# Brief: VTOL fixed-wing surveillance drone

**Who needs it and why**
- Our field crews inspect power lines, survey land and watch sites that have no runway. They need a battery drone that takes off and lands vertically and covers distance on a wing.
- We build our own field equipment: 50 aircraft a year.

**Flight**
- Payload 2 kg, besides the built-in camera.
- Take-off mass at most 15 kg, all included.
- One hour on the wing at 20 m/s with 0.5 kg aboard.
- Take-off and landing at full payload in 8 m/s of wind, from short grass or gravel.
- Dry weather, 0 to 40 °C, dusty sites.

**Camera**
- Steadied, with a view from straight down to the horizon, at least 140° to each side of the nose.
- Safe from the ground at landing.

**Must fit**
- Our 22.2 V, 16 Ah packs: 195 × 77 × 65 mm, 1.9 kg each. The aircraft runs at 44.4 V.
- Payload boxes up to 95 × 95 × 70 mm, strapped, or held by four M4 screws on a 60 × 40 mm pattern. Supply 12 V, 1 A.

**In the field**
- Span at most 2.7 m.
- Comes apart without tools; no piece longer than 1.4 m.
- Payload changed without tools, with the packs left in.
- A lifting motor changed with hand tools, without cutting or soldering a lead.

**Cost**
- Parts at most €7,000 an aircraft without packs. Tooling must pay for itself within 150 aircraft.

**Making it**
- We have a general workshop and an electronics bench. Local suppliers cast, machine, print, mould, laminate, weld, cut sheet and assemble boards.

---

## Weight and energy

Two packs in series give 44.4 V × 16 Ah = 710 Wh. I plan on 80%, 568 Wh. Two minutes of hover at 50 A take 74 Wh, which leaves about 490 W for the hour. With 0.5 kg aboard the aircraft weighs 109 N. At an assumed glide ratio of 10, with 0.8 N more for the feet under the booms, and 60% drive efficiency, 20 m/s needs (10.9 + 0.8) × 20 / 0.6 = 390 W. Electronics and a 12 W payload add at least 27 W. One pair should do, but dense foam would leave under 30 W spare: a timed flight must decide. A second pair adds 3.8 kg and breaks the 15 kg limit.

I estimate 10.6 kg ready to fly, so 12.6 kg with payload. Bead foam varies widely in density, and a dense grade brings the estimate to 14.1 kg laden. I size the lift for that: 138 N, or 35 N a rotor.

## Four rotors that only lift

A tail-sitter needs the fewest motors. Standing up in 8 m/s of wind, though, its wing of about 0.70 m² catches 39 Pa × 0.70 × 1.2 = 33 N broadside. Tilting rotors avoid that, but put a driven joint under every motor that tilts.

I choose four fixed lift rotors and a separate cruise propeller. The price is about 0.9 kg of lift motors and propellers that do nothing in cruise. Each rotor gives 55 N with the two packs run down to 42 V, so the four lift 220 N, 1.6 times the heavy case.

The rotors stand at x = ±500 mm, 876 mm apart fore and aft. Their 406 mm discs clear the wing by about 144 mm in front and 14 mm behind, so no foam lies under them.

## A nose propeller close to the ground

A propeller at the stern would fight the tail for room, so the 432 mm cruise propeller goes on the nose. Its axis is 93 mm up and its blades reach 216 mm. Legs long enough to clear it would add drag and catch in grass.

Instead the motor has an angle sensor, and the controller parks the blades near level before landing. At 12° the lower blade is still about 44 mm up. Two pins let the propeller go on only at the angle that the sensor knows. 
The aircraft lands on two foam pads and on a nylon foot under each boom. The balance point is only about 12 mm ahead of the pads' rear ends, and the pads stand 182 mm wide under a 2.4 m wing: on them alone it could tip in a gust. The feet are level with the pads, widen the stance to 1,000 mm and reach about 105 mm behind the balance point. They are bonded to the booms and weigh 0.1 kg together. Their thin legs stand edge-on to the air: 245 Pa on 0.0031 m², at a drag coefficient of 1, is 0.8 N.

## Booms and spars

Each boom is a 20 mm square aluminium tube, 1.5 mm thick, screwed under the wing, with a round 20 × 18 mm carbon arm at each end. At 55 N the front arm carries 55 × 0.309 = 17 N·m at its collar: 63 MPa. The beam is weakest where a 14 mm port lets the motor leads in. There 20 N·m gives about 65 MPa, and at most 195 MPa at the port's edge; 6061-T6 yields at about 240 MPa. Its fatigue life has to be tested.

A 2.5 g pull-up at 14.1 kg puts 173 N on each wing, about 0.40 m outside the joint. If the 20 × 18 mm main joiner takes all 69 N·m, it sees 256 MPa. That wants a proof load. A second joiner of 12 mm holds the wing's angle. Further out a 12 mm spar takes over, and two nylon ties hand its bending to the main spar.

## Foam for shape, nylon for joints

Laminated carbon shells would be lighter for their stiffness, but cost hours of hand work on each aircraft. I mould the skin in bead foam: 17 moulds. The fuselage parts on its middle plane. Each wing has its pockets open below, so one mould half forms them, and 3 mm foam sheets close most of them. Tail surfaces are foamed round their carbon spars.

Where parts meet, foam is too soft, so ribs, rings, saddles and levers are nylon. There are 41 nylon designs, and 50 aircraft a year can't repay 41 injection tools, so they are sintered from powder. Glued seats get 0.3 mm of gap to take up scatter, and the bearings of the elevator shaft and the rudder pin are reamed. Plywood trays and formers are laser-cut. Only the collars, motor mounts, latch pins and spinner nut are machined to shape.

## Apart by hand

Each wing slides on to both joiners, and its connector mates on the way. Two cone-nosed pins then snap behind sprung plates. One latch would have no second lock if its plate stuck open; of two, either should hold alone; a pull test has to show it. Each has its button in a shallow dish, below the skin where a palm can't press it, and one hand presses both to free the wing. The tail has the same pair underneath. The longest piece is the main joiner with its end plugs, 1,200 mm. A wing keeps its boom and so packs as about 1.09 × 0.93 m.

## Camera and payload share the belly

A fixed camera below the belly would touch first. I hang a three-axis gimbal on a self-locking slide that lowers it 60 mm through an 80 mm port. Stowed, the lens is 19 mm above the ground; lowered, the camera's axis is 28 mm below the belly. The moving part weighs about 0.3 kg, 3 N against the slide's rated 15 N.

The payload rides ahead of it on a plywood tray near the balance point. The load is fixed to the tray on the bench, goes up through the belly hatch and is held by four thumb screws. A box of 108 × 108 × 82 mm passes. The packs lie forward and slide 26 mm to set the balance.

## Control surfaces

With the full pressure of 20 m/s, 245 Pa, over a whole aileron, the load is 245 × 0.472 × 0.053 = 6.1 N, or 0.17 N·m at the hinge. The elevator's two halves need about 0.19 N·m together. Small metal-geared servos stall at 0.45 N·m. The two loads are brief extremes, a little above the servos' steady rating of 0.15 N·m.

## Current and leads

With every drive at its peak the supply gives 4 × 38 + 26 + 3 = 181 A, so the main fuse is 200 A. The packs' maker has to confirm that 11 C for seconds. Each wing has an 80 A fuse and the cruise drive 40 A. The two lift controllers on each side lie on a finned aluminium cover in the air stream. Each lift motor plugs in inside its own mount, behind a snap-on cap, with a loop of spare lead.

## Assembly and service

Each fuselage half gets its own pair of longerons. Formers and trays go into the left half, the leads are laid, and the right half closes over them. Ribs and latches follow. Gimbal, power board and autopilot go in through the hatches and come out the same way. The cruise motor enters from the front on its cross mount. Wings and tail are built apart and latched on; packs, payload tray and hatches come last.

## Check against the brief

- Payload 2 kg: lift is sized for it; to be tested in flight.
- Mass 15 kg: met by estimate, 12.6 kg, or 14.1 kg in dense foam. The foam's density must be agreed and the first aircraft weighed.
- One hour at 20 m/s: to be tested.
- 8 m/s of wind, grass and gravel: to be tested.
- Heat and dust: to be tested. The motors have only bearing shields and varnish.
- Camera view: missed straight ahead. The gimbal turns 160° to each side and sees from straight down to the horizon, but within about 18° of the nose the turning propeller crosses the view of the horizon. Will a clear view ahead in hover, with the propeller parked, do for the crews? If not, a second steadied camera under one boom, where it sees past the propeller, must fill the gap before release. Its mount, its leads and its height above the ground have to be worked out; the model below doesn't have it yet.
- Camera safe at landing: met when stowed on flat ground, lens 19 mm up. Taller grass or stones can reach it through the open port, which needs a shutter.
- Packs and 44.4 V: met, 131 mm of packs in a 135 mm opening.
- Payload box, M4 pattern and 12 V, 1 A: met. The heads of the M4 screws have 7 mm between tray and hatch.
- Span: met, 2,430 mm.
- Apart without tools, 1.4 m: met, 1,200 mm.
- Payload change: met, but a load held by M4 screws needs a tray of its own, or a key.
- Lifting motor change: met if the motor is changed together with its mount. The 14 mm plug on its lead doesn't pass the mount's 10 mm hole.
- Cost: not costed. Sintered nylon, bought tubes and cut sheet serve it. Quotes for the parts, and for the 17 moulds spread over 150 aircraft, are needed before release.

I accept the second of these weak spots, as the brief asks for 140° a side; the others stay open, and the first has to pass its test before release:
- If the propeller fails to park, its blades can reach 123 mm below the pads; if the slide sticks down, the camera lands first. So I shall set the autopilot to wait in hover, before it descends, for blades and camera to report stowed: a minute at most, or 54 Wh at the roughly 73 A of the heavy case. After that it lands all the same, with the nose motor off. A landing with either stuck has to be tested, nose motor off and people clear. Either strikes, so a detent to level the stopped propeller and a slide that yields upward must be designed first.
- The camera can't see the horizon in a 40° wedge astern.
- A payload that must look down has to take the gimbal's place. Do the crews need one beside the camera? Then the belly hatch needs a window, not yet in the model.

design.py (build123d, millimetres) builds the pieces and their assembly, and ends with product, the parts list, where each made piece names the folder of its shop programs. Its other words: bodies: what moves as one, the first standing still; joins: how the copies of a body hold; joints: a tree, each at 0 in the pose drawn; stops: copies that meet at the end of a range; loops: pins that close a linkage; springs: their two ends; cables: drawn only; order: each copy with the way it comes from, and how far; show: about six seconds of the product at work; yearly: how many are made in a year; spec: the ratings, loads, sizes and flows of such a product; drives: what moves each axis; tools: tool points with their payload; balances: it walks, flies, swims or balances. Part 1 of 5:

FILE: design.py
"""A 4+1 quadplane of moulded foam, carbon tube and sintered nylon.

x runs along the right wing, y forward, z up. The airframe's pieces share one datum:
y = 0 at the wing root's leading edge, z = 0 under the belly pads.
"""
import functools
import math
from bisect import bisect
from itertools import accumulate

from build123d import *


CUT, KEEP = Mode.SUBTRACT, Mode.INTERSECT
ON_BASE = (Align.CENTER, Align.CENTER, Align.MIN)
SIDES = (1, -1)  # right, left
BOND = 0.3  # glue gap on a diameter or a width; it outlasts the scatter of sintered and moulded seats
RUN = 0.3  # play of a sintered bearing or guide
REAMED = 0.03  # play of a ground pin in a reamed hole
PLY, THICK_PLY = 3, 6
SHEET = 1.9  # damped plates and latch plates

# Hull rows: y, half width, bottom, top, fullness above and below, height of the widest line
HULL = [
    (-1007, 53, 87, 92, 6, 6, 89.5), (-960, 53, 79, 110, 5, 5, 90), (-900, 53, 70, 121, 4, 4, 90),
    (-800, 53, 56, 137, 3, 3.6, 89), (-730, 55, 47, 146, 2.7, 3.4, 88), (-660, 57, 39, 145, 2.4, 3.3, 86),
    (-480, 71, 23, 155, 2.3, 3.6, 84), (-320, 91, 9, 171, 2.3, 4.4, 84), (-200, 101, 6, 182, 2.7, 5.5, 88),
    (-100, 105, 6, 186, 2.9, 6, 90), (80, 105, 6, 184, 2.5, 6, 84), (150, 101, 8, 179, 2.4, 5, 82),
    (230, 85, 17, 167, 2.3, 3.6, 85), (300, 61, 33, 150, 2.2, 2.8, 89), (345, 43, 48, 136, 2.1, 2.3, 92),
    (372, 33, 60, 126, 2, 2, 93),
]
TAIL_Y, NOSE_Y, HULL_HALF = HULL[0][0], HULL[-1][0], 105
HULL_WALL, CONE_WALL = 8, 7
RING_FRONT, RING_Y, RING_REAR, RING_BORDER, RING_POST = -650, -660, -665, 8, 20
PAD_X, PAD_Y, PAD_L, PAD_W, PAD_T = 74, -1, 190, 34, 8
PORT_Y, PORT_D = -160, 80
VENT_Y, VENT_L, VENT_W = -312, 56, 10
PEG_D, PEG_L = 6, 5
HULL_PEGS, CONE_PEGS = [(211, 155), (110, 16), (-197, 171), (-394, 148), (-560, 138)], [(-860, 136), (-975, 93)]
# Hatches: y of the tongue's end, y of the button's end, half width, ledge height, height of the turn button's seat
HATCHES = {"Battery": (202, -38, 73, 136, 182), "Gimbal": (-104, -172, 48, 171, 180), "Payload": (-212, -334, 48, 153, 166),
           "Avionics": (-405, -535, 40, 130, 147), "Belly": (-294, 15, 55, 19, 12.5)}
HATCH_R, HATCH_GAP, HATCH_RIM, HATCH_REACH, LEDGE_W, SILL_T, TONGUE_ARCH, BUTTON_ARCH = 12, 0.5, 9, 70, 5.5, 7, 18, 23
TONGUE_W, TONGUE_L, TONGUE_T, TONGUE_DIP = 30, 7, 6, 2.5
HATCH_LEAN = 18  # the button's end leans, so that the hatch swings clear of its pocket
KNOB_REACH, KNOB_D, KNOB_H, KNOB_STEM, KNOB_SEAT_T = 34, 13, 10, 6, 8
BUTTON_BACK, BUTTON_L, BUTTON_W, BUTTON_T, DISH_D, BUTTON_BASE = 10, 36, 9, 3, 42, (24, 12, 10)
BUTTON_HUB, WASHER = 12, (9, 3.2, 0.8)
BUTTON_SLEEVE, FRICTION_CORD, FRICTION_GAP = 6, 2, 1.6  # the button turns on a sleeve, under a squeezed O-ring
GNSS_SEATS, GNSS_D = [(258, 150), (-596, 137)], 44  # y, z
ARMING_Y, ARMING_Z, ARMING_D = -379, 162, 12
ROOF_SEATS = [*((y, z, GNSS_D + 1) for y, z in GNSS_SEATS), (ARMING_Y, ARMING_Z, ARMING_D + 6)]
RADIO_Y, RADIO_Z, RADIO_X, BRACKET_END, BRACKET_X = (18, 86), (44, 102), (-107, -91), 118, -118
RADIO_SCREWS, RADIO_SINK, RADIO_SEAT_X, RADIO_PAD, RADIO_SHOULDER = (46, 56), 4, -85, 4, 8  # its tray lies on a shoulder of the foam
RADIO_PAD_TOP = RADIO_Z[1] - 3
AERIAL_Y, AERIALS = 104, [(72, 0), (54, -96)]  # height, swivel from upright
SPOUT_X, SPOUT_Y, SPOUT_L = -108, 92, 9
WHIP_Y, WHIP_Z = -632, 3
FLANK_PORTS, GROMMET, GROMMET_X = [(-340 - 27 * k, 135 - 4.5 * k) for k in range(3)], (7, 3.4, 14), -77  # y, z of the lead-outs for aerials
LONGERON_D, LONGERON_BED = 8, 16
LONGERONS = [((93, 100, 106), (89.5, -230, 106)), ((90, -200, 86), (46, -657, 86))]

# Plywood inside
THRUST_Z, FIREWALL_Y, FIREWALL_T, FIREWALL_D, FIREWALL_BOLTS, NOSE_BORE = 93, 312, THICK_PLY, 92, 28.5, 54
CROSS_T, CROSS_W, NOSE_LIP, FLANGE_NUT = 3.04, 9, 10, (4.5, 9, 1)  # the nut's barrel, flange and flange height
TRAY_Z, TRAY_OUTLINE, TRAY_BEARERS, BEARER_W = 24, [(74, 7), (74, 176), (62, 200)], (36, 110, 188), 12
# The payload goes up through the belly hatch on its tray, which four thumb screws hold under a frame: 108 x 108 x 82 beside the gimbal
LOAD_Y, LOAD_SIDE, LOAD_GAP, LOAD_Z, LOAD_HOLES = -63, 108, 1, TRAY_Z - PLY, (60, 40)
LOAD_STRAP_W, LOAD_STRAP_YS = 105, (-26, -100)
LOAD_FRAME, LOAD_SCREW_YS, LOAD_EAR_R, LOAD_BOSS, LOAD_RIB_H = [(68, -152), (68, 6.5)], (-124.5, -3), 7.5, (7.5, 2.5), 8
THUMB_D, THUMB_H, THUMB_L = 12, 2.5, 5
SHELF_Z, SHELF_OUTLINE = 56, [(81, 224), (49, 302)]
PAYLOAD_Z, PAYLOAD_OUTLINE = 117, [(80, -324), (94, -200), (99, -100)]
DECK_Z, DECK_OUTLINE = 48, [(55, -545), (82, -345)]
# Formers: y of the front face, thickness, right-hand corners (x, z)
PLUG_FORMER, PLUG_ARCH = (-22, THICK_PLY, [(99, 94), (99, 116), (93, 133)]), [(80, 88), (56, 106)]
GIMBAL_FORMER, FORMER_POST, FORMER_TENON = (-238, THICK_PLY, [(70, 24), (70, 40)]), 36, 24
TAIL_FORMER = (-551, PLY, [(59.5, 72), (60.5, 98), (56, 114), (47, 127)])
# The packs go in at BATTERY_DROP, and slide forward to set the balance
BATTERY, BATTERY_Y, BATTERY_DROP, STRAP_YS, STRAP_W, STRAP_T = (65, 195, 77), 118, 92, (62, 158), 20, 1.2
PLUG, PLUG_X, PLUG_Z, PLUG_POLES, PLUG_SCREWS, PLUG_FLANGE = (28, 36, 17), 33, 119, 18, 46, 5
MAIN_FUSE, BRANCH_FUSE, FUSE_Y, WING_FUSE_X = (18, 56, 14), (14, 48, 12), -150, 42
SENSOR, SENSOR_X, SENSOR_HOLE, SENSOR_SOCKET_Y = (20, 12, 20), -1.5, 10, 27  # the Hall sensor on the battery's return, and its socket on the board
BOARD, BOARD_Y, BOARD_HOLES, STANDOFF_H, STANDOFF_STUD, STANDOFF_TAP = (76, 104, 2), -271, (66, 90), 6, 8, 4.5
BOARD_COVER_H, BOARD_COVER_T, COVER_STUD = 18, 1.5, 5
# On the board: the screw terminals (x, y, the way their lug points), and the sockets of the rails
TERMINALS = {"battery plus": (-21.5, 43, 0), "battery minus": (-6.5, 43, 0), "cruise minus": (8.5, 43, 0), "cruise plus": (22.5, 43, 0),
             "right wing plus": (31, 29, -90), "right wing minus": (31, 15, -90), "left wing plus": (-31, 29, 90), "left wing minus": (-31, 15, 90)}
TERMINAL, TERMINAL_HOLE, LEG_PITCH, LEG_HOLE = (11, 11, 6), 5.3, 4.435, 1.85  # the branches': Wuerth REDCUBE THR M5, 85 A, on eight legs
MAIN_TERMINAL, MAIN_TAP, MAIN_PINS, MAIN_PITCH, MAIN_PIN, MAIN_HOLE = (13, 13, 8), 7.4, 5, 2.54, (1.13, 3.5), 1.475  # the battery's: press-fit, M6, 5 x 5 pins
# Lugs: screw, ring, thickness, barrel, the terminal's height, its cell in the guard
BATTERY_LUG, BRANCH_LUG = (6, 12, 1.5, 8.4, MAIN_TERMINAL[2], 13.6), (5, 10, 1.2, 6, TERMINAL[2], 12.4)
LUG_NECK, LUG_L, SLEEVE_END, SLEEVE_T, LUG_SLIDE = 7, 19, 23, 0.6, 13
GUARD_X, GUARD_Y, GUARD_INSIDE, GUARD_BASE, SENSOR_LEAD = 42, (7.6, 53), (23.6, 34.8), 5, (1.4, 16)
RAIL_Y, RAIL_XS = -44, {"5 V": -21.5, "6 V": -10, "gimbal": 2.5, "payload": 14, "radio": 23}
AUTOPILOT_Y, AUTOPILOT_DAMPERS, GIMBAL_DAMPERS, DAMPER_H, DAMPER_NECK = -465, (62, 84), (60, 50), 9.5, 6

# Wing rows: x, leading edge, trailing edge, underside, thickness, rise of the trailing edge
WING_Z, EDGE_T = 134, 3  # foam needs a blunt trailing edge
STUB_X, JOINT_X, PANEL_X, RIB_WALL = 140, 150, 160, 1.6
WING = [(STUB_X, 0, -314, WING_Z, 42, 0), (500, -4, -314, WING_Z, 42, 0), (1080, -55, -306, WING_Z, 31, 0)]
WING_TIP = [WING[-1], (1120, -62, -306, 134, 29.5, 1), (1150, -73, -308, 135.5, 27, 3), (1178, -91, -311, 138, 22, 5),
            (1198, -117, -315, 141.5, 16, 7), (1210, -150, -318, 145, 11, 8), (1215, -195, -320, 148, 7, 7)]
# The root fillet's rows end with how far they follow the hull's plan
FILLET = [(*WING[0], 0), (127, 1, -314, 133, 43, 0, 0.4), (116, 6, -316, 128, 48, 2, 0.8), (108, 15, -323, 118, 58, 9, 1),
          (100, 26, -342, 103, 73, 19, 1), (85, 32, -366, 93, 83, 25, 0.8), (58, 34, -385, 90, 84, 26, 0)]
# Flat-bottomed section, from the start of the flat round the nose: chord, thickness, spline parameter
AEROFOIL = [(0.16, 0, 0), (0.1, 0.01, 0.8), (0.05, 0.045, 1.6), (0.012, 0.12, 2.5), (0, 0.22, 3.4), (0.012, 0.41, 4.4), (0.05, 0.64, 5.5),
            (0.12, 0.85, 6.7), (0.2, 0.96, 7.8), (0.3, 1, 8.9), (0.45, 0.96, 10.3), (0.6, 0.8, 11.6), (0.8, 0.48, 13.1)]
TIP_GUARD_X, TIP_GUARD_Y = 1190, -245
# Spars: y, z, outside, bore, inner end, outer end
MAIN_SPAR, REAR_SPAR, OUTER_SPAR = (-88, 158, 22, 20.2, JOINT_X, 600), (-185, 154, 14, 12.2, JOINT_X, 525), (-107.5, 153, 12, 10, 375, 1040)
TIE_XS, TIE_W, TIE_WALL = (387, 588), 24, 2
BUFFER_L = 5  # the joiners lie shut in between two panels, on a soft plug at each end that takes the scatter of the foam
MAIN_JOINER, REAR_JOINER = (20, 18, 2 * (MAIN_SPAR[5] - BUFFER_L)), (12, 8, 2 * (REAR_SPAR[5] - BUFFER_L))
SKIN_T, SKIN_FRONT, SKIN_REAR, SKIN_ROOT_REAR, SKIN_END, SKIN_END_FRONT, CELL_ROOF = 3, -35, -240, -272, 1070, -79, 4
# Cells, in rows: the spans along x that share two limits in y
ROOT_BAYS = [(168, 266), (274, 372), (380, 478)]
CELLS = [(ROOT_BAYS, (-172, -105)), (ROOT_BAYS, (-265, -198)), ([(168, 220), (250, 368), (406, 478)], (-71, -42)), ([(534, 592)], (-233, -176)),
         ([(600, 680), (688, 768), (846, 950), (958, 1062)], (-233, -118)), ([(608, 680)], (-96, -56)), ([(688, 768)], (-96, -63)), ([(776, 860)], (-96, -70))]
DUCT_Y, DUCT_Z, DUCT_W, ROOT_PLUG = -136, 154, 26, (14, 40, 14)
PHASE_D, PHASE_L, PHASE_FLAT, PHASE_WAIST, PHASE_X = 14, 12, 6, (13, 6.4), 551  # a half of the lift motors' three-pole connector, and where it lies on a controller
PITOT_X, PITOT_Z, PITOT_REAR, PITOT_HOLDER_W, PITOT_HOLDER_TOP = 235, 143, -55, 16, 151
AILERON_X, AILERON_Y, AILERON_GAP, AILERON_BEVEL = (600, 1075), -255, 1.2, 26
HINGE_XS, HINGE_W, HINGE_L, HINGE_T = (640, 860, 1035), 16, 14, 1
AILERON_Z = WING_Z + HINGE_T / 2
HORN_X, HORN_BASE = 822, (16, 26, 1.5)
COVER_T, COVER_HOLE, FRAME_T = 1.5, 2.5, 6
SERVO_COVER, SERVO_COVER_AT, SERVO_COVER_HOLES = (60, 76), (807, -160), (51, 67)
ESC_COVER, ESC_COVER_AT, ESC_COVER_HOLES, ESC = (80, 56), (552, -140), (72, 48), (54, 21, 10)
FINS, FIN_PITCH, FIN_T, FIN_H = 15, 4.5, 1.2, 5  # on the controllers' cover

# Servo, 29 x 13 x 25 case; its origin is on the output axis, under the ears
SERVO_L, SERVO_W, SERVO_DOWN, SERVO_UP, SERVO_MID, SERVO_EAR_T, SERVO_HOLES = 29, 13, 19, 6, -7, 2, 35
ARM_Z, ARM_T, ARM_LONG, ARM_SHORT = 11.75, 2.5, 16, 12
ROD_D, ROD_HOLE, ROD_THREAD = 2, 2.2, 12
# Ball link: the ball's diameter and width over its collars, the eye's diameter, the shank's end and the rod's end from the ball
BALL_D, BALL_W, LINK_EYE, LINK_L, LINK_ROD = 4.8, 5, 7.5, 16, 8
SERVO_Z = WING_Z + COVER_T + SERVO_W / 2 + 0.2
AILERON_ROD = math.hypot(SERVO_COVER_AT[1] - AILERON_Y, SERVO_Z - AILERON_Z)
TAIL_ROD = 180

# Booms
BOOM_X, BOOM_Z, BEAM, BEAM_WALL, BEAM_R, BEAM_Y = 500, 135, 20, 1.5, 2, (-332, 0)
ROTOR_YS = (343, -533)
ARM_D, ARM_BORE, CLAMP_D, CLAMP_W, CLAMP_EAR, CLAMP_FILLET, SOCKET_L, SLIT = 20, 18, 24, 36, 12, 7, 26, 1
CLAMP_SCREW_X, CLAMP_SCREW_IN, CLAMP_SPOT_D, SLIT_L, LEAD_IN = 14, 8, 6, 24, 0.4
ARM_KEY, ARM_KEY_D, ARM_KEY_IN = 2, 2.1, 10  # a screw in each clamp keys one wall of the arm, and ends flush with its bore: it sets the rotor upright
COLLAR_L, SPIGOT, SPIGOT_R, SPIGOT_L, SPIGOT_SCREW, WIRE_BORE, WIRE_RISE = 34, 16.7, 1, 22, 12, 9, 1.5
MOUNT_D, MOUNT_WALL, MOUNT_TOP, MOUNT_NECK, MOUNT_VENT_D, MOUNT_VENT_R, MOUNT_CENTRE = 56, 2, 3, 28, 10, 19, 11
MOUNT_SHOULDER, MOUNT_VENTS, MOUNT_BORE = 40, 4, PHASE_D + 1  # the mount and the arm come off over the lead's socket
CUP_PLUG_Y, CUP_CLIP_W, CUP_CLIP_T, CUP_CLIP_BARB = -11, 6, 1.2, 0.6
CAP_GROOVE_Z, CAP_GROOVE_W, CAP_GROOVE = 7, 2, 0.6
SADDLE_W, SADDLES, SADDLE_INSERT = 28, [(MAIN_SPAR, -66), (REAR_SPAR, -203)], 5.6  # spar, y of the screw
BEAM_PORT_D, BEAM_ACCESS_D = 14, 8.5
FAIRING_W, FAIRING_TOP, FAIRING_END = 32, 151, WING[1][2] - 2
FOOT_Y, FOOT_L, FOOT_LEG, FOOT_T, FOOT_FLANGES = -135, 110, 20, 6, (4, 3)  # the sole's thickness, then the upper flange's
# Outrunners: bell, height, stator, stack, base screws' circle, their thread
LIFT_MOTOR, CRUISE_MOTOR = (57, 30, 50, 14, 25, 3), (50, 52, 41, 25, 30, 4)
MOTOR_BASE_T, MOTOR_SHAFT, MOTOR_BEARING, PROP_SCREWS, PROP_HUB_T = 5, 6, (13, 5), 12, 6
CRUISE_SEAT, CRUISE_HUB_T, CRUISE_STUD = 73, 14, 26
CRUISE_PINS, CRUISE_PIN_D, CRUISE_PIN_L = 16, 3, 5  # two pins clock the blades to the motor's angle sensor
SPINNER_D, SPINNER_L, SPINNER_BAND, SPINNER_TIP, SPINNER_DRILL, SPINNER_THREAD, TOMMY_Z, TOMMY_D = 24, 34, 10, 4, 18, 15, 23, 3
TOMMY_SPOT_D, TOMMY_SPOT_X = 5, 8  # a spot face at each mouth of the cross hole: the drill starts square, and the nut stays in balance
# Blades: radius, chord, thickness, pitch angle
LIFT_BLADE = [(8, 14, 5, 0), (26, 21, 4.2, 14), (55, 36, 3.4, 19), (90, 38, 2.8, 14), (130, 32, 2.2, 10), (168, 22, 1.6, 8), (192, 13, 1.2, 7), (203, 5, 0.8, 6)]
CRUISE_BLADE = [(8, 15, 10, 45), (30, 20, 7, 46), (65, 32, 4.6, 32), (105, 35, 3.4, 22), (145, 30, 2.6, 16), (182, 21, 1.8, 13), (205, 12, 1.3, 11), (216, 5, 0.9, 10)]
LIFT_CAMBER, CRUISE_CAMBER = 0.05, 0.02  # of the chord
BLADE_ANGLES, CRUISE_ANGLE = (101, 13, 57, -52), -12

# Latch, about its pin's axis at the joint face: x into the housing, z toward the button
WING_LATCHES, TAIL_LATCHES = [(-52, 154), (-166, 153)], [(0, 57), (26, 58)]  # y, z and x, z; either of a pair holds alone
PIN_D, PIN_NECK, PIN_GROOVE, PIN_L, PIN_TIP, PIN_CONE, PIN_SHANK, PIN_FLANGE = 8, 5.5, (3.8, 6.45), 13, 4, 4.5, 8, (12, 1.5)
LATCH_X, LATCH_W, LATCH_Z, LATCH_LIFT, LATCH_TRAVEL, LATCH_STOP_Z, LATCH_HOLE = 4.1, 13, (-8, 17), 1.4, 2, 11, (8.6, 9.4)
LATCH_SPRING_D, LATCH_SPRING_WIRE, LATCH_SPRING_L, LATCH_SPRING_FREE = 5, 0.6, 9.5, 13
LATCH_DISH_W, LATCH_WEB = 16, 26  # each button ends below the skin, in a dish for a finger tip, where the ground or a carrying hand can't press it

# Tail rows: span, leading edge, trailing edge, thickness
TAIL_Z, CONE_X, TAIL_JOINT_X, TAILPLANE_X, COUPLER_X, TAIL_GUARD_X, TAIL_GUARD_Y = 89, 54, 60, 69, 78, 346, -935
TAILPLANE = [(30, -813, -1005, 24), (330, -841, -1000, 19)]
TAILPLANE_TIP = [TAILPLANE[-1], (348, -845, -999, 18), (361, -854, -998, 15.5), (368, -870, -998, 11.5), (371, -895, -997, 7)]
FIN = [(112, -733, -938, 24), (404, -809, -953, 16)]
FIN_TIP = [FIN[-1], (418, -816, -953, 15), (428, -830, -953, 12.5), (434, -854, -953, 9.5), (437, -890, -953, 6)]
TAIL_FOIL = [(0.012, 0.32, 0.5), (0.05, 0.6, 1.1), (0.15, 0.89, 2.1), (0.3, 1, 3.1), (0.5, 0.9, 4.3), (0.75, 0.56, 5.6)]
FIN_Z, RUDDER_Z, RUDDER_TAB_Z, RUDDER_TAB_Y = 147, (128, 402), (207, 244), -924
ELEVATOR_Y, RUDDER_Y, NOSE_GAP = -950, -892, 0.7
# Elevator and rudder rows: span, nose radius, trailing edge
ELEVATOR = [(TAIL_JOINT_X + 0.5, 7.2, -1004.5), (TAIL_GUARD_X - 0.5, 6.2, -999)]
RUDDER = [(RUDDER_Z[0] - 4, 6.5, -928), (300, 6.5, -951), (RUDDER_Z[1], 6.5, -953)]
PIVOT_D, PIVOT_IN, SHAFT_CHAMFER, CRANK_D, RUDDER_PIN_L, RUDDER_BOSS_Z = 5, 7, 0.5, 10, 24, (81, 96)
# Each elevator half slides on to the shaft's end and on to a pin that a dog carries behind it; an eye on the tailplane keeps its hub
SHAFT_END, DOG_X, EYE_X, EYE_D, HUB_D, DRIVE_PIN, DRIVE_ARM, CROSS_PIN = 72.5, (60.5, 65.5), (66, 71), 14, 9, (3, 12), 25, (2, 10)
TAIL_PEG_Y, TAIL_PEG_D = -922, 6
TAIL_SPAR_Y, TAIL_SPAR_D, TAIL_SPAR_END, TAIL_JOINER_D, CLIP_Y = -870, 10, 340, 8, -896
TAIL_JOINER = (TAIL_JOINER_D, TAIL_JOINER_D - 2, 2 * (TAIL_SPAR_END - BUFFER_L))
CLIP_Z, CLIP_T, CLIP_W, CLIP_BARB, CLIP_PAD_Z = 6, 1.5, 8, 0.8, (12.7, 14.2)
FIN_SPAR_Y, FIN_SPAR_D, FIN_SPAR_Z = -830, 8, (84, 400)
TAIL_TUBE_Z, TAIL_TUBE_D, TAIL_TUBE_Y, TAIL_SLEEVE_D, TAIL_SLEEVE_Y = 114, 14, (-823, -546), 16, (-658, -546)
TAIL_PLUG, TAIL_PLUG_X, TAIL_PLUG_Z = (10, 22, 10), -22, 88
ELEVATOR_SERVO_X, RUDDER_SERVO_X, RUDDER_SERVO_Z = 14, 18, 94
# The cover over both tail servos, on the right: its inner, rear and lower edge, and its two posts
TAIL_COVER, TAIL_COVER_T, TAIL_LEDGE, POST_X, POST_YS, POST_Z, POST_D = (13, -807, 73), 2, 3.5, 25, (-679, -749), 84, 9
# The cover over both cranks, on top at the right: its inner edge, the rear and front end of its lower edge (y, z), and its two posts
CRANK_COVER_X, CRANK_COVER_EDGE, CRANK_LEDGE, CRANK_POST_X, CRANK_POST_YS, CRANK_POST_Z = 9.5, [(-966, 96.5), (-868, 103)], 2.5, 21, (-912, -934), 100

# Gimbal, about the point where its yaw and roll axes cross. It is drawn stowed; a slide lowers it through the port
GIMBAL_Z, GIMBAL_STROKE, GIMBAL_MOTOR_D, GIMBAL_MOTOR_H, GIMBAL_SCREWS, GIMBAL_BORE = 38, 60, 28, 15, 16, 6
YOKE_W, YAW_ARM_T, ROLL_ARM_T, YOKE_TOP, SCREW_SEAT, LEAD_GROOVE = 24, 7, 5, 33, 2.5, (5, 2.5)
YAW_Z, ROLL_Y, PITCH_X, PITCH_Y = 57, -28, 18, 14  # the three stators' faces, and the pitch axis
CAMERA_X, CAMERA_HALF, CAMERA_Z, LENS_D, LENS_Z = -14, 12, (-13, 11), 18, -19  # the camera balances the pitch motor
SLIDE_W, SLIDE_T, SLIDE_END, SLIDE_SCREW_ZS = 30, 14, 5, (32, 102)
CARRIAGE, CARRIAGE_SCREWS, CARRIER_RIB = (26, 22, 24), [(-8, -209), (8, -209)], 6
CARRIER_TOP = GIMBAL_Z + YAW_Z - DAMPER_H


def box(xs, ys, zs):
    """A block between two values on each axis."""
    low, high = zip(*(sorted(v) for v in (xs, ys, zs)))
    return Solid.make_box(*(b - a for a, b in zip(low, high)), Plane(low))


def rod(a, b, d):
    """A cylinder from one point to another."""
    way = Vector(b) - Vector(a)
    return Solid.make_cylinder(d / 2, way.length, Plane(a, z_dir=way))


def about(middle, width):
    return middle - width / 2, middle + width / 2


def corners(pitches):
    return [(sx * pitches[0] / 2, sy * pitches[1] / 2) for sx in SIDES for sy in SIDES]


def circle_points(radius, count, first=0):
    return [(radius * math.cos(a := math.radians(first + 360 * k / count)), radius * math.sin(a)) for k in range(count)]


def left_hand(shape):
    with BuildPart() as mirrored:
        add(shape.mirror(Plane.YZ))
    return mirrored.part


def rounded_prism(xs, ys, zs, radius, taper=0):
    with BuildPart() as prism:
        with BuildSketch(Plane.XY.offset(zs[0])):
            with Locations((sum(xs) / 2, sum(ys) / 2)):
                RectangleRounded(abs(xs[1] - xs[0]), abs(ys[1] - ys[0]), radius)
        extrude(amount=zs[1] - zs[0], taper=taper)
    return prism.part


def side_pocket(xs, ys, zs, radius):
    """A rounded pocket that runs along x."""
    with BuildPart() as pocket:
        with BuildSketch(Plane.YZ.offset(xs[0])):
            with Locations((sum(ys) / 2, sum(zs) / 2)):
                RectangleRounded(abs(ys[1] - ys[0]), abs(zs[1] - zs[0]), radius)
        extrude(amount=xs[1] - xs[0])
    return pocket.part


# ---------------------------------------------------------------- the skin

def hull_row(y):
    """The hull's sizes at y, on curves through the rows that never overshoot them."""
    k = min(max(bisect([row[0] for row in HULL], y) - 1, 0), len(HULL) - 2)

    def slope(i, j):
        rates = [(HULL[m + 1][j] - HULL[m][j]) / (HULL[m + 1][0] - HULL[m][0]) for m in (i - 1, i) if 0 <= m < len(HULL) - 1]
        p, q = rates[0], rates[-1]
        return 2 * p * q / (p + q) if p * q > 0 else 0

    h = HULL[k + 1][0] - HULL[k][0]
    t = (y - HULL[k][0]) / h
    return [(1 + 2 * t) * (1 - t) ** 2 * HULL[k][j] + t * (1 - t) ** 2 * h * slope(k, j)
            + t * t * (3 - 2 * t) * HULL[k + 1][j] + t * t * (t - 1) * h * slope(k + 1, j) for j in range(1, 7)]


def quadrant(power, steps=8):
    """Evenly spaced points on a quarter of a unit superellipse, from (1, 0) to (0, 1)."""
    turns = [k * math.pi / 400 for k in range(201)]
    fine = [Vector(math.cos(t), math.sin(t)) / (abs(math.cos(t)) ** power + math.sin(t) ** power) ** (1 / power) for t in turns]
    run = [0, *accumulate((b - a).length for a, b in zip(fine, fine[1:]))]
    spots = [(bisect(run, s := run[-1] * k / steps) - 1, s) for k in range(1, steps)]
    return [fine[0], *(fine[i] + (fine[i + 1] - fine[i]) * ((s - run[i]) / (run[i + 1] - run[i])) for i, s in spots), fine[-1]]


def hull_section(y, wall=0):
    half, bottom, top, above, below, mid = hull_row(y)
    edges = []
    for power, high, way in ((above, top - wall - mid, 1), (below, bottom + wall - mid, -1)):
        quarter = quadrant(power)
        points = [Vector(way * (half - wall) * p.X, y, mid + high * p.Y) for p in quarter]
        points += [Vector(-p.X, y, p.Z) for p in points[-2::-1]]
        rise = Vector(0, 0, high * (quarter[1] - quarter[0]).length)
        edges.append(Edge.make_spline(points, [rise, -rise], parameters=list(range(len(points))), scale=False))
    return Wire(edges)


@functools.cache
def hull(rear, front, wall=0):
    steps = max(round((front - rear) / 30), 2)
    return Solid.make_loft([hull_section(rear + (front - rear) * k / steps, wall) for k in range(steps + 1)])


def wing_section(x, nose, tail, z, thickness, rise, follow=None):
    def point(u, v, up=0):
        y = nose + u * (tail - nose)
        return Vector(x - (follow or 0) * (HULL_HALF - hull_row(y)[0]), y, z + v * thickness + u * rise + up)

    over = [point(u, v) for u, v, _ in AEROFOIL] + [point(1, 0, EDGE_T)]
    under = [point(u, 0) for u in (1, 0.8, 0.6, 0.4, AEROFOIL[0][0])]
    flat = Edge.make_line(under[0], under[-1]) if follow is None else Edge.make_spline(under, parameters=list(range(5)))
    return Wire([Edge.make_spline(over, parameters=[p for *_, p in AEROFOIL] + [14.5]), Edge.make_line(over[-1], under[0]), flat])


@functools.cache
def wing_skin():
    return Solid.make_loft([wing_section(*row) for row in WING], ruled=True) + Solid.make_loft([wing_section(*row) for row in WING_TIP])


def tail_section(span, nose, tail, thickness):
    """A symmetric section, lying level with its middle on z = 0."""
    def side(s):
        return [Vector(span, nose + u * (tail - nose), s * v * thickness / 2) for u, v, _ in TAIL_FOIL] + [Vector(span, tail, s * EDGE_T / 2)]

    points, steps = side(-1)[::-1] + [Vector(span, nose, 0)] + side(1), [p for *_, p in TAIL_FOIL] + [7]
    return Wire([Edge.make_spline(points, parameters=[-p for p in steps[::-1]] + [0] + steps), Edge.make_line(points[-1], points[0])])


def flap_section(hinge, span, radius, tail):
    """Elevator or rudder: a round nose about the hinge and straight flanks."""
    a, b, c, d = (Vector(span, y, z) for y, z in ((hinge, radius), (hinge, -radius), (tail, -EDGE_T / 2), (tail, EDGE_T / 2)))
    return Wire([Edge.make_three_point_arc(a, (span, hinge + radius, 0), b), Edge.make_line(b, c), Edge.make_line(c, d), Edge.make_line(d, a)])


def tail_loft(rows, tip):
    return Solid.make_loft([tail_section(*row) for row in rows], ruled=True) + Solid.make_loft([tail_section(*row) for row in tip])


@functools.cache
def tailplane_skin():
    return tail_loft(TAILPLANE, TAILPLANE_TIP)


@functools.cache
def fin_skin():
    return tail_loft(FIN, FIN_TIP).rotate(Axis.Y, -90)


@functools.cache
def elevator_skin():
    return Solid.make_loft([flap_section(ELEVATOR_Y, *row) for row in ELEVATOR], ruled=True)


@functools.cache
def rudder_skin():
    return Solid.make_loft([flap_section(RUDDER_Y, *row) for row in RUDDER], ruled=True).rotate(Axis.Y, -90)


ANY = (-1500, 1500)  # no limit along that axis


# ---------------------------------------------------------------- fuselage

def plate_face(outline, grow=0):
    """A tray's outline from its right-hand corners."""
    points = [(x + grow, y + grow * ((k == len(outline) - 1) - (k == 0))) for k, (x, y) in enumerate(outline)]
    return Face(Wire.make_polygon(points + [(-x, y) for x, y in points[::-1]]))


def plate_slot(outline, z):
    return Solid.extrude(plate_face(outline, BOND).moved(Location((0, 0, z))), (0, 0, PLY + BOND))


def hatch_way(name):
    """1 for a hatch in the roof, with its tongue in front; -1 for one in the belly, which lies the other way round."""
    _, _, _, ledge, seat = HATCHES[name]
    return 1 if seat > ledge else -1


def hatch_foot(name):
    """Where the leaning end meets the ledge."""
    _, catch, _, ledge, seat = HATCHES[name]
    return catch + (seat - ledge) * math.tan(math.radians(HATCH_LEAN))


def under_hatch_end(name, inset):
    """All that lies under the leaning end."""
    ledge, way = HATCHES[name][3], hatch_way(name)
    foot, top = hatch_foot(name) + way * inset, ledge + way * HATCH_REACH
    outline = [(foot, ledge), (foot - way * HATCH_REACH * math.tan(math.radians(HATCH_LEAN)), top), (foot - way * 100, top), (foot - way * 100, ledge)]
    return Solid.extrude(Face(Wire.make_polygon([(-200, y, z) for y, z in outline])), (400, 0, 0))


def hatch_prism(name, inset, below_ledge=0):
    """The pocket above the ledge or, reaching below it, an opening with upright walls."""
    (tongue, catch, half, ledge, _), way = HATCHES[name], hatch_way(name)
    zs = sorted((ledge - way * below_ledge, ledge + way * HATCH_REACH))
    end = hatch_foot(name) if below_ledge else catch - way * 2
    prism = rounded_prism((-half + inset, half - inset), (end + way * inset, tongue - way * inset), zs, max(HATCH_R - inset, 4))
    return prism if below_ledge else prism - under_hatch_end(name, inset)


def tongue_slot(name):
    """Its floor falls away, for the tongue's tip to dip as the hatch is swung."""
    (tongue, _, _, ledge, _), way = HATCHES[name], hatch_way(name)
    outline = [(-1, 0), (0, 0), (TONGUE_L + 1.5, -TONGUE_DIP), (TONGUE_L + 1.5, TONGUE_T + 0.2), (-1, TONGUE_T + 0.2)]
    return Solid.extrude(Face(Wire.make_polygon([(-TONGUE_W / 2 - 1, tongue + way * y, ledge + way * z) for y, z in outline])), (TONGUE_W + 2, 0, 0))


def button_seat(name):
    (_, catch, _, _, seat), way = HATCHES[name], hatch_way(name)
    return Location((0, catch - way * BUTTON_BACK, seat), (180 * (way < 0), 0, 0))


def button_dish(name):
    return rod((0, 0, 0), (0, 0, HATCH_REACH), DISH_D).moved(button_seat(name))


def knob_dish(name, grow=0, sunk=0):
    """The button's dish, drawn out over a roof hatch to give fingers room round its knob."""
    with BuildPart() as dish:
        with BuildSketch(Plane.XY.offset(-sunk)):
            with Locations((0, KNOB_REACH / 2)):
                SlotCenterToCenter(KNOB_REACH, DISH_D + 2 * grow, rotation=90)
        extrude(amount=HATCH_REACH)
    return dish.part.moved(button_seat(name))


def former_face(former, grow=0):
    """A former's outline, flat, with the aircraft's z as its y."""
    return plate_face(former[2], grow)


def former_place(former):
    return Location(Plane((0, former[0], 0), x_dir=(1, 0, 0), z_dir=(0, -1, 0)))


def former_slot(former):
    return Solid.extrude(former_face(former, BOND), (0, 0, former[1] + BOND)).moved(former_place(former))


def longeron_at(ends, y):
    """The longeron's x and z at y."""
    (x0, y0, z), (x1, y1, _) = ends
    return x0 + (x1 - x0) * (y - y0) / (y1 - y0), z


def longeron_bed(a, b):
    """The wall is thicker along a longeron."""
    outline = [(a[0] - 1, a[1] + 6), (b[0] - 1, b[1] - 6), (200, b[1] - 6), (200, a[1] + 6)]
    return Solid.extrude(Face(Wire.make_polygon([(x, y, a[2] - LONGERON_BED / 2) for x, y in outline])), (0, 0, LONGERON_BED))


def longeron_groove(a, b):
    """Round-bottomed, and open toward the parting."""
    a, b = Vector(a), Vector(b)
    way = (b - a).normalized()
    with BuildPart() as groove:
        with BuildSketch(Plane(a - way, x_dir=Vector(way.Y, -way.X, 0), z_dir=way)):
            with Locations((10, 0)):
                SlotCenterToCenter(20, LONGERON_D + BOND)
        extrude(amount=(b - a).length + 2)
    return groove.part


def pegs(places, socket):
    grow = BOND * socket
    return [Solid.make_cone(PEG_D / 2 + grow, PEG_D / 2 - 0.5 + grow, PEG_L + 5 * grow, Plane((0, y, z), z_dir=(1 if socket else -1, 0, 0))) for y, z in places]


@functools.cache
def fuselage_skin(side):
    """A half, solid, with its wing fillet, the pad's flat seat and, on the left, the radio's recess; drawn for the right-hand side."""
    with BuildPart() as skin:
        add(hull(RING_FRONT, NOSE_Y))
        add(box((0, 200), ANY, ANY), mode=KEEP)
        add(Solid.make_loft([wing_section(*row) for row in FILLET]))
        with BuildSketch(Plane.XY.offset(PAD_T)) as seat:
            with Locations((PAD_X, PAD_Y)):
                SlotOverall(PAD_L + 1, PAD_W + 1, rotation=90)
        extrude(amount=14)
        extrude(seat.sketch, amount=-PAD_T, mode=CUT)
        if side < 0:
            add(side_pocket((-RADIO_SEAT_X, 125), (RADIO_Y[0] - BOND, BRACKET_END + BOND), (RADIO_Z[0], RADIO_Z[1] + BOND), 3), mode=CUT)
    return skin.part


@functools.cache
def cabin(side):
    """The room inside, less the longerons' beds, the hatches' sills, the tray's bearers and the pads under the roof and behind the radio."""
    with BuildPart() as room:
        add(hull(RING_FRONT - 5, FIREWALL_Y - 8, HULL_WALL))
        add(box((-2, 200), ANY, ANY), mode=KEEP)
        add([longeron_bed(*ends) for ends in LONGERONS], mode=CUT)
        for name, (tongue, catch, _, ledge, _) in HATCHES.items():
            way = hatch_way(name)
            add(box(ANY, (catch - way * BUTTON_ARCH, tongue + way * TONGUE_ARCH), (ledge - way * SILL_T, ledge + way * HATCH_REACH)), mode=CUT)
        add([box(ANY, about(y, BEARER_W), (0, TRAY_Z)) for y in TRAY_BEARERS], mode=CUT)
        for y, z in GNSS_SEATS:
            add(box(ANY, about(y, GNSS_D + 36), (z - 8, 200)), mode=CUT)
        if side < 0:
            add(box((-RADIO_SEAT_X - RADIO_PAD, 200), (RADIO_Y[0] - RADIO_SHOULDER, BRACKET_END + RADIO_SHOULDER), (TRAY_Z, RADIO_PAD_TOP)), mode=CUT)
    return room.part


def load_way(zs):
    """Along the payload's tray the belly's opening has the hatch's full width."""
    return box(about(0, LOAD_SIDE + 2 * LOAD_GAP), (LOAD_SCREW_YS[0] - LOAD_EAR_R - LOAD_GAP, LOAD_SCREW_YS[1] + LOAD_EAR_R + LOAD_GAP / 2), zs)


def roof_seats():
    """The round recesses for the satellite antennas and the arming button."""
    return [rod((0, y, z), (0, y, ANY[1]), d) for y, z, d in ROOF_SEATS]


def fuselage_hollows(side):
    """What the core forms in a half, drawn for the right-hand side."""
    axis = lambda y: (0, y, THRUST_Z)
    cuts = [cabin(side), rod(axis(FIREWALL_Y - 12), axis(FIREWALL_Y + 22), 76), rod(axis(FIREWALL_Y), axis(NOSE_Y + 5), NOSE_BORE),
            rod(axis(FIREWALL_Y - BOND), axis(FIREWALL_Y + FIREWALL_T), FIREWALL_D + 2 * BOND)]
    # four notches in the nose let the cross mount pass with the motor, and take in cooling air
    for reach, front in ((FIREWALL_BOLTS + CROSS_W / 2 + 0.5, FIREWALL_Y + 20), (NOSE_BORE, NOSE_Y - NOSE_LIP)):
        cuts += [box((-2, w), (front, NOSE_Y + 5), about(THRUST_Z, 2 * h)) for w, h in ((reach, CROSS_W / 2 + 0.5), (CROSS_W / 2 + 0.5, reach))]
    for name in HATCHES:
        w, l, h = BUTTON_BASE
        cuts += [hatch_prism(name, 0), hatch_prism(name, LEDGE_W, SILL_T + 2), button_dish(name), tongue_slot(name),
                 box(about(0, w + BOND), about(0, l + BOND), (-h, 1)).moved(button_seat(name))]
    cuts += [*roof_seats(), *(rod((0, y, z - 12), (0, y, z + 1), 16) for y, z in GNSS_SEATS), rod((0, ARMING_Y, 145), (0, ARMING_Y, 200), ARMING_D + BOND)]
    cuts += [rounded_prism(about(0, VENT_L), about(VENT_Y, VENT_W), (0, 26), 4), rod((0, WHIP_Y, 30), (0, WHIP_Y, 55), 4 + BOND), load_way((LOAD_Z - 3, TRAY_Z + 1))]
    cuts += [plate_slot(*plate) for plate in ((TRAY_OUTLINE, TRAY_Z), (LOAD_FRAME, TRAY_Z), (SHELF_OUTLINE, SHELF_Z), (PAYLOAD_OUTLINE, PAYLOAD_Z), (DECK_OUTLINE, DECK_Z))]
    cuts += [former_slot(former) for former in (PLUG_FORMER, GIMBAL_FORMER, TAIL_FORMER)]
    cuts.append(side_pocket((-2, BATTERY[0] + 1.5), (BATTERY_DROP - BATTERY[1] / 2, BATTERY_Y + BATTERY[1] / 2 + 3), (TRAY_Z + PLY - 0.5, TRAY_Z + BATTERY[2] + 8), 4))
    cuts += [box((-2, BATTERY[0] + 4), about(y, STRAP_W + 4), (TRAY_Z - 2, TRAY_Z + 12)) for y in STRAP_YS]
    cuts += [longeron_groove(*ends) for ends in LONGERONS]
    out = (-2, STUB_X + 5)
    cuts += [rod((out[0], y, z), (out[1], y, z), d + BOND) for y, z, d, *_ in (MAIN_SPAR, REAR_SPAR)]
    cuts += [side_pocket(out, (WING_LATCHES[1][0] - 5, DUCT_Y + 31), about(DUCT_Z, 24), 6),  # for the leads and the rear latch's pin
             side_pocket((-2, out[1]), about(WING_LATCHES[0][0] - 6, 24), about(WING_LATCHES[0][1], 18), 6)]
    if side < 0:
        cuts += [side_pocket((60, 1 - RADIO_SEAT_X), (RADIO_Y[0] + RADIO_SHOULDER, BRACKET_END - RADIO_SHOULDER), (RADIO_Z[0] + RADIO_SHOULDER, RADIO_Z[1] + 2), 3),
                 *(rod((40, y, z), (86, y, z), GROMMET[0] + BOND) for y, z in FLANK_PORTS), *pegs(HULL_PEGS, True)]
    return cuts


def fuselage_half(side):
    with BuildPart() as half:
        add(fuselage_skin(side))
        add(fuselage_hollows(side), mode=CUT)
        if side > 0:
            add(pegs(HULL_PEGS, False))
    return half.part


def make_fuselage_right():
    return fuselage_half(1)


def make_fuselage_left():
    return left_hand(fuselage_half(-1))


def hatch_skin(name):
    (tongue, _, _, ledge, _), way = HATCHES[name], hatch_way(name)
    with BuildPart() as skin:
        add(hull(RING_FRONT, NOSE_Y))
        add(hatch_prism(name, HATCH_GAP), mode=KEEP)
        add(box(about(0, TONGUE_W), (tongue - 2 * way, tongue + way * TONGUE_L), (ledge, ledge + way * TONGUE_T)))
        if way > 0:
            add([knob_dish(name), rod((0, KNOB_REACH, -KNOB_SEAT_T), (0, KNOB_REACH, 0), KNOB_STEM + BOND).moved(button_seat(name))], mode=CUT)
        else:
            add(button_dish(name), mode=CUT)
    return skin.part


def hatch_hollow(name):
    with BuildPart() as hollow:
        add(hull(RING_FRONT - 5, FIREWALL_Y - 8, HULL_WALL))
        add(hatch_prism(name, HATCH_RIM + 3, 2), mode=KEEP)
        if name == "Belly":
            add(rod((0, PORT_Y, 0), (0, PORT_Y, HATCHES[name][3] + 2), PORT_D))  # the camera's port
            add(load_way((LOAD_Z - THUMB_H - 1.5, LOAD_Z)))  # room for the tray's screws and straps
        else:
            add(knob_dish(name, 4, KNOB_SEAT_T), mode=CUT)
    return hollow.part


def hatch(name):
    with BuildPart() as lid:
        add(hatch_skin(name))
        add(hatch_hollow(name), mode=CUT)
    return lid.part


def make_battery_hatch():
    return hatch("Battery")


def make_gimbal_hatch():
    return hatch("Gimbal")


def make_payload_hatch():
    return hatch("Payload")


def make_avionics_hatch():
    return hatch("Avionics")


def make_belly_hatch():
    return hatch("Belly")


def make_button_base():
    w, l, h = BUTTON_BASE
    with BuildPart() as base:
        add(rounded_prism(about(0, w), about(0, l), (-h, 0), 2))
        Hole(2, 5)  # M3 heat-set insert
        Hole(1.7, h)
        with Locations((-8, 0), (8, 0)):
            Hole(2, h)
    return base.part


def make_turn_button():
    with BuildPart() as button:
        with BuildSketch():
            SlotOverall(BUTTON_L, BUTTON_W, rotation=90)
            Circle(BUTTON_HUB / 2)
            Circle((BUTTON_SLEEVE + RUN) / 2, mode=CUT)
        extrude(amount=BUTTON_T)
        with BuildSketch(Plane.XY.offset(BUTTON_T)):
            with Locations((0, 12), (0, -12)):
                SlotOverall(10, 2.5, rotation=90)  # finger ribs
        extrude(amount=2.5)
    return button.part


def make_hatch_knob():
    """z = 0 on the hatch; its stem is bonded in."""
    stem, head = KNOB_STEM / 2, KNOB_D / 2
    with BuildPart() as knob:
        with BuildSketch(Plane.XZ):
            Polygon((0, 0.5 - KNOB_SEAT_T), (stem - 0.5, 0.5 - KNOB_SEAT_T), (stem, 1 - KNOB_SEAT_T), (stem, 0), (head, 0), (head, 1.2), (stem, 2),
                    (stem, KNOB_H - 4), (head, KNOB_H - 2.5), (head, KNOB_H), (0, KNOB_H), align=None)
        revolve(axis=Axis.Z)
        fillet(knob.edges().group_by(Axis.Z)[-1], 1)
    return knob.part


def make_belly_pad():
    with BuildPart() as pad:
        with BuildSketch():
            SlotOverall(PAD_L, PAD_W, rotation=90)
        extrude(amount=PAD_T)
    return pad.part


def make_firewall():
    with BuildPart() as wall:
        with BuildSketch():
            Circle(FIREWALL_D / 2)
            Circle(20, mode=CUT)
            with PolarLocations(31, 4, 45):
                Circle(6, mode=CUT)  # cooling air and the motor's leads
            with PolarLocations(FIREWALL_BOLTS, 4):
                Circle(FLANGE_NUT[0] / 2, mode=CUT)
        extrude(amount=FIREWALL_T)
    return wall.part


def make_cross_mount():
    """Goes in from the front with the motor on it; its screws stand outside the bell."""
    with BuildPart() as cross:
        with BuildSketch() as plan:
            Circle(22)
            for angle in (0, 90):
                SlotCenterToCenter(2 * FIREWALL_BOLTS, CROSS_W, rotation=angle)
            fillet([v for v in plan.vertices() if math.hypot(v.X, v.Y) < 23], 3)
            Circle(6, mode=CUT)
            with PolarLocations(CRUISE_MOTOR[4] / 2, 4):
                Circle(2.25, mode=CUT)  # motor face: four M4 on a 30 circle
            with PolarLocations(FIREWALL_BOLTS, 4):
                Circle(1.7, mode=CUT)
        extrude(amount=CROSS_T)
    return cross.part


def make_battery_tray():
    with BuildPart() as tray:
        with BuildSketch():
            add(plate_face(TRAY_OUTLINE))
            with Locations(*[(s * (BATTERY[0] + 2), y) for s in SIDES for y in STRAP_YS]):
                SlotOverall(STRAP_W + 5, 3.2, rotation=90, mode=CUT)
            with Locations((0, (TRAY_OUTLINE[0][1] + TRAY_OUTLINE[-1][1]) / 2)), GridLocations(60, 60, 2, 3):
                RectangleRounded(38, 44, 8, mode=CUT)
        extrude(amount=PLY)
    return tray.part


def make_nose_shelf():
    with BuildPart() as shelf:
        with BuildSketch():
            add(plate_face(SHELF_OUTLINE))
            with Locations((-42, 254), (42, 254)):
                SlotOverall(40, 24, rotation=90, mode=CUT)
        extrude(amount=PLY)
    return shelf.part


LOAD_SCREWS = [(s * (LOAD_SIDE / 2 - LOAD_EAR_R), y) for s in SIDES for y in LOAD_SCREW_YS]
FUSE_XS = {"main": TERMINALS["battery plus"][0], "cruise": TERMINALS["cruise plus"][0]}

def make_payload_tray():
    """Hangs under the balance point. The load is strapped to it, or screwed on from below by four M4, on the bench; the packs stay in."""
    rear, front = LOAD_SCREW_YS
    with BuildPart() as tray:
        with BuildSketch():
            with Locations((0, (rear + front) / 2)):
                RectangleRounded(LOAD_SIDE, front - rear + 2 * LOAD_EAR_R, LOAD_EAR_R)
            with Locations((0, LOAD_Y - LOAD_SIDE / 2)):
                RectangleRounded(LOAD_SIDE - 4 * LOAD_EAR_R, 30, 4, align=(Align.CENTER, Align.MAX), mode=CUT)  # the gimbal passes here
            with Locations(*[(s * (LOAD_STRAP_W / 2 + 2), y) for s in SIDES for y in LOAD_STRAP_YS]):
                RectangleRounded(4, STRAP_W + 3, 1, mode=CUT)
            with Locations(*LOAD_SCREWS):
                Circle((LOAD_BOSS[0] + RUN) / 2, mode=CUT)
            with Locations((0, LOAD_Y)):
                RectangleRounded(40, 56, 8, mode=CUT)
                with Locations(*corners(LOAD_HOLES)):
                    Circle(2.25, mode=CUT)
        extrude(amount=PLY)
    return tray.part


def make_payload_frame():
    """Bonded on the belly's sills, which it ties together; a rib runs along each side. Four bosses locate the tray, and take its screws."""
    (d, h), way = LOAD_BOSS, LOAD_SIDE + 2 * LOAD_GAP
    with BuildPart() as frame:
        with BuildSketch():
            add(plate_face(LOAD_FRAME))
            with Locations((0, LOAD_Y)):
                Rectangle(way, way, mode=CUT)
            with Locations((0, LOAD_Y - way / 2)):
                Rectangle(LOAD_SIDE - 4 * LOAD_EAR_R + 2, way, align=(Align.CENTER, Align.MAX), mode=CUT)  # open toward the gimbal
        extrude(amount=PLY)
        add([box((s * way / 2, s * (way / 2 + PLY)), (LOAD_SCREW_YS[0] - LOAD_EAR_R, LOAD_Y + way / 2), (PLY, PLY + LOAD_RIB_H)) for s in SIDES])
        add([upright(y, (-h, 0), d, x) for x, y in LOAD_SCREWS])
        chamfer(frame.edges().group_by(Axis.Z)[0], 0.5)
        add([upright(y, (-h, PLY), 4, x) for x, y in LOAD_SCREWS], mode=CUT)  # M3 heat-set inserts
    return frame.part


def make_payload_plate():
    y, thickness, _ = GIMBAL_FORMER
    with BuildPart() as plate:
        with BuildSketch():
            add(plate_face(PAYLOAD_OUTLINE))
            with Locations((0, y - thickness / 2)):
                Rectangle(FORMER_TENON + BOND, thickness + BOND, mode=CUT)
            with Locations((-70, PORT_Y), (70, PORT_Y)):
                SlotOverall(70, 20, rotation=90, mode=CUT)  # cable ways
            with Locations((0, BOARD_Y - 12)):
                RectangleRounded(48, 52, 8, mode=CUT)
            with Locations((0, BOARD_Y)):
                with Locations(*corners(BOARD_HOLES)):
                    Circle(1.7, mode=CUT)
                with Locations((-58, -8), (58, -8)):
                    SlotOverall(56, 18, rotation=90, mode=CUT)
        extrude(amount=PLY)
    return plate.part


def longeron_notches(ends, former):
    """Open toward the wall."""
    x, z = longeron_at(ends, former[0])
    with BuildSketch() as notches:
        with Locations(*[(s * (x + 9.5), z) for s in SIDES]):
            SlotCenterToCenter(20, LONGERON_D + BOND)
    return notches.sketch


def make_plug_former():
    """Carries the two battery sockets, and hands the plugs' pull on to the longerons, the walls and the sill; it arches over the payload."""
    with BuildPart() as former:
        with BuildSketch() as plan:
            add(former_face(PLUG_FORMER))
            add(plate_face(PLUG_ARCH), mode=CUT)
            fillet([v for v in plan.vertices() if abs(v.X) <= PLUG_ARCH[0][0]], 6)
            add(longeron_notches(LONGERONS[0], PLUG_FORMER), mode=CUT)
            with Locations(*[(s * PLUG_X, PLUG_Z) for s in SIDES]):
                Rectangle(PLUG[1] + BOND, PLUG[2] + BOND, mode=CUT)
                with GridLocations(PLUG_SCREWS, 1, 2, 1):
                    Circle(1.7, mode=CUT)
        extrude(amount=PLUG_FORMER[1])
    return former.part


def make_gimbal_former():
    """A post on a foot that bridges the belly's opening; it is tenoned into the payload plate, and carries the gimbal's slide."""
    foot = GIMBAL_FORMER[2][-1][1]
    with BuildPart() as former:
        with BuildSketch() as plan:
            add(former_face(GIMBAL_FORMER))
            with Locations((0, foot)):
                Rectangle(FORMER_POST, PAYLOAD_Z - foot, align=(Align.CENTER, Align.MIN))
                Rectangle(FORMER_TENON, PAYLOAD_Z + PLY - foot, align=(Align.CENTER, Align.MIN))
            fillet([v for v in plan.vertices() if abs(v.Y - foot) < 0.01 and abs(v.X) < FORMER_POST], 10)
            with Locations((0, sum(SLIDE_SCREW_ZS) / 2)):
                SlotOverall(46, 16, rotation=90, mode=CUT)
            with Locations(*[(0, z) for z in SLIDE_SCREW_ZS]):
                Circle(1.7, mode=CUT)
        extrude(amount=GIMBAL_FORMER[1])
    return former.part


def make_tail_former():
    """Holds the front end of the tail tube's sleeve, on the two longerons."""
    with BuildPart() as former:
        with BuildSketch():
            add(former_face(TAIL_FORMER))
            add(longeron_notches(LONGERONS[1], TAIL_FORMER), mode=CUT)
            with Locations((0, TAIL_TUBE_Z)):
                Circle((TAIL_SLEEVE_D + BOND) / 2, mode=CUT)
            with Locations((-27, 93), (27, 93)):
                RectangleRounded(26, 24, 8, mode=CUT)
        extrude(amount=TAIL_FORMER[1])
    return former.part


def make_avionics_deck():
    with BuildPart() as deck:
        with BuildSketch():
            add(plate_face(DECK_OUTLINE))
            with Locations((0, AUTOPILOT_Y)):
                RectangleRounded(44, 110, 10, mode=CUT)
                with Locations(*corners(AUTOPILOT_DAMPERS)):
                    Circle(DAMPER_NECK / 2, mode=CUT)
            with Locations((38, -378)):
                RectangleRounded(44, 42, 10, mode=CUT)
        extrude(amount=PLY)
    return deck.part


def damped_plate(dampers):
    with BuildSketch() as plan:
        RectangleRounded(dampers[0] + 14, dampers[1] + 14, 7)
        with Locations(*corners(dampers)):
            Circle(DAMPER_NECK / 2, mode=CUT)
    return plan.sketch


def make_autopilot_plate():
    with BuildPart() as plate:
        with BuildSketch():
            add(damped_plate(AUTOPILOT_DAMPERS))
            with GridLocations(1, 38, 1, 2):
                RectangleRounded(28, 26, 5, mode=CUT)
        extrude(amount=SHEET)
    return plate.part


MAIN_POLES, BRANCH_POLES = list(TERMINALS)[:2], list(TERMINALS)[2:]
LUG_SIZES = {name: BATTERY_LUG if name in MAIN_POLES else BRANCH_LUG for name in TERMINALS}


def make_power_board():
    with BuildPart() as board:
        with BuildSketch():
            Rectangle(*BOARD[:2])
            with Locations(*corners(BOARD_HOLES)):
                Circle(1.6, mode=CUT)
            with Locations(*[TERMINALS[name][:2] for name in BRANCH_POLES]):
                with GridLocations(LEG_PITCH, LEG_PITCH, 3, 3):
                    Circle(LEG_HOLE / 2, mode=CUT)
                Circle(TERMINAL_HOLE / 2, mode=CUT)
            with Locations(*[TERMINALS[name][:2] for name in MAIN_POLES]), GridLocations(MAIN_PITCH, MAIN_PITCH, MAIN_PINS, MAIN_PINS):
                Circle(MAIN_HOLE / 2, mode=CUT)
        extrude(amount=BOARD[2])
    return board.part


def make_terminal_guard():
    """Stands on the board, under the cover. A wall parts each terminal from the next, and two cheeks keep each lug from turning."""
    rear, front = GUARD_Y
    with BuildPart() as guard:
        add(rounded_prism((-GUARD_X, GUARD_X), (rear - 6, front), (0, BOARD_COVER_H - RUN), 6))
        add([box(ANY, (rear - 6, rear), ANY), box(about(0, 2 * GUARD_INSIDE[0]), (rear, GUARD_INSIDE[1]), ANY)], mode=CUT)
        for name, (x, y, angle) in TERMINALS.items():
            _, ring, _, barrel, _, cell = LUG_SIZES[name]
            cuts = [box(about(0, cell), about(0, cell), ANY), box(about(0, barrel + 2 * SLEEVE_T + 2 * RUN), (0, SLEEVE_END), (GUARD_BASE, 30)),
                    box(about(0, cell), (-LUG_SLIDE - ring / 2 - RUN, 0), (GUARD_BASE, 30))]  # open behind, where the lug slides in
            add([cut.moved(Location((x, y, 0), (0, 0, angle))) for cut in cuts], mode=CUT)
        add([box((s * (BOARD_HOLES[0] / 2 - 6), s * (GUARD_X - 4)), (GUARD_INSIDE[1] + 2, front - 3.8), ANY) for s in SIDES], mode=CUT)  # round the standoffs
        add(box(about(SENSOR_LEAD[0], 3), ANY, (SENSOR_LEAD[1] - 1.5, 30)), mode=CUT)  # for the sensor's lead, between two minus poles
    return guard.part


def make_board_cover():
    """Keeps fingers and tools off the live terminals, and leaves the rails' sockets free."""
    with BuildPart() as cover:
        with BuildSketch():
            RectangleRounded(*BOARD[:2], 5)
            with Locations((0, -BOARD[1] / 2)):
                RectangleRounded(BOARD_HOLES[0] - 10, 32, 4, mode=CUT)
            with Locations((0, -6)), GridLocations(12, 1, 5, 1):
                SlotOverall(36, 4, rotation=90, mode=CUT)  # vents over the converters
            with Locations(*corners(BOARD_HOLES)):
                Circle(1.7, mode=CUT)
        extrude(amount=BOARD_COVER_T)
    return cover.part


RADIO_HOLES = [(sum(RADIO_Y) / 2 + y, sum(RADIO_Z) / 2 + z) for z, y in corners(RADIO_SCREWS)]


def make_aerial_bracket():
    """The aerials' box, and the tray to which the radio is screwed from outside; its back is bonded on the recess's shoulder."""
    ys, plate = (RADIO_Y[1], BRACKET_END), (RADIO_SEAT_X - 2, RADIO_SEAT_X)
    with BuildPart() as bracket:
        add(side_pocket((BRACKET_X, RADIO_SEAT_X), ys, RADIO_Z, 4))
        fillet(bracket.faces().sort_by(Axis.X)[0].edges(), 3)
        add([side_pocket(plate, (RADIO_Y[0], BRACKET_END), RADIO_Z, 4), *(along_span(y, (RADIO_X[1], RADIO_SEAT_X), 8, z) for y, z in RADIO_HOLES)])
        add(side_pocket(plate, (RADIO_Y[0] + 11, RADIO_Y[1] - 11), (RADIO_Z[0] + 10, RADIO_Z[1] - 10), 4), mode=CUT)  # for the leads
        add([along_span(y, (RADIO_X[1], RADIO_SEAT_X), 4, z) for y, z in RADIO_HOLES], mode=CUT)  # M3 heat-set inserts
        add(Solid.make_cone(3, 2, SPOUT_L + 1, Plane((SPOUT_X, SPOUT_Y, RADIO_Z[0] + 1), z_dir=(0, 0, -1))))  # drain spout
        add(rod((SPOUT_X, SPOUT_Y, RADIO_Z[0] + 3), (SPOUT_X, SPOUT_Y, RADIO_Z[0] - SPOUT_L), 2), mode=CUT)
        add(side_pocket((BRACKET_X + 3, RADIO_SEAT_X), (ys[0] + 2, ys[1] - 2), (RADIO_Z[0] + 2, RADIO_Z[1] - 2), 2), mode=CUT)
        add([rod((BRACKET_X, AERIAL_Y, z), (BRACKET_X + 4, AERIAL_Y, z), 6.5) for z, _ in AERIALS], mode=CUT)  # SMA bulkhead holes
    return bracket.part
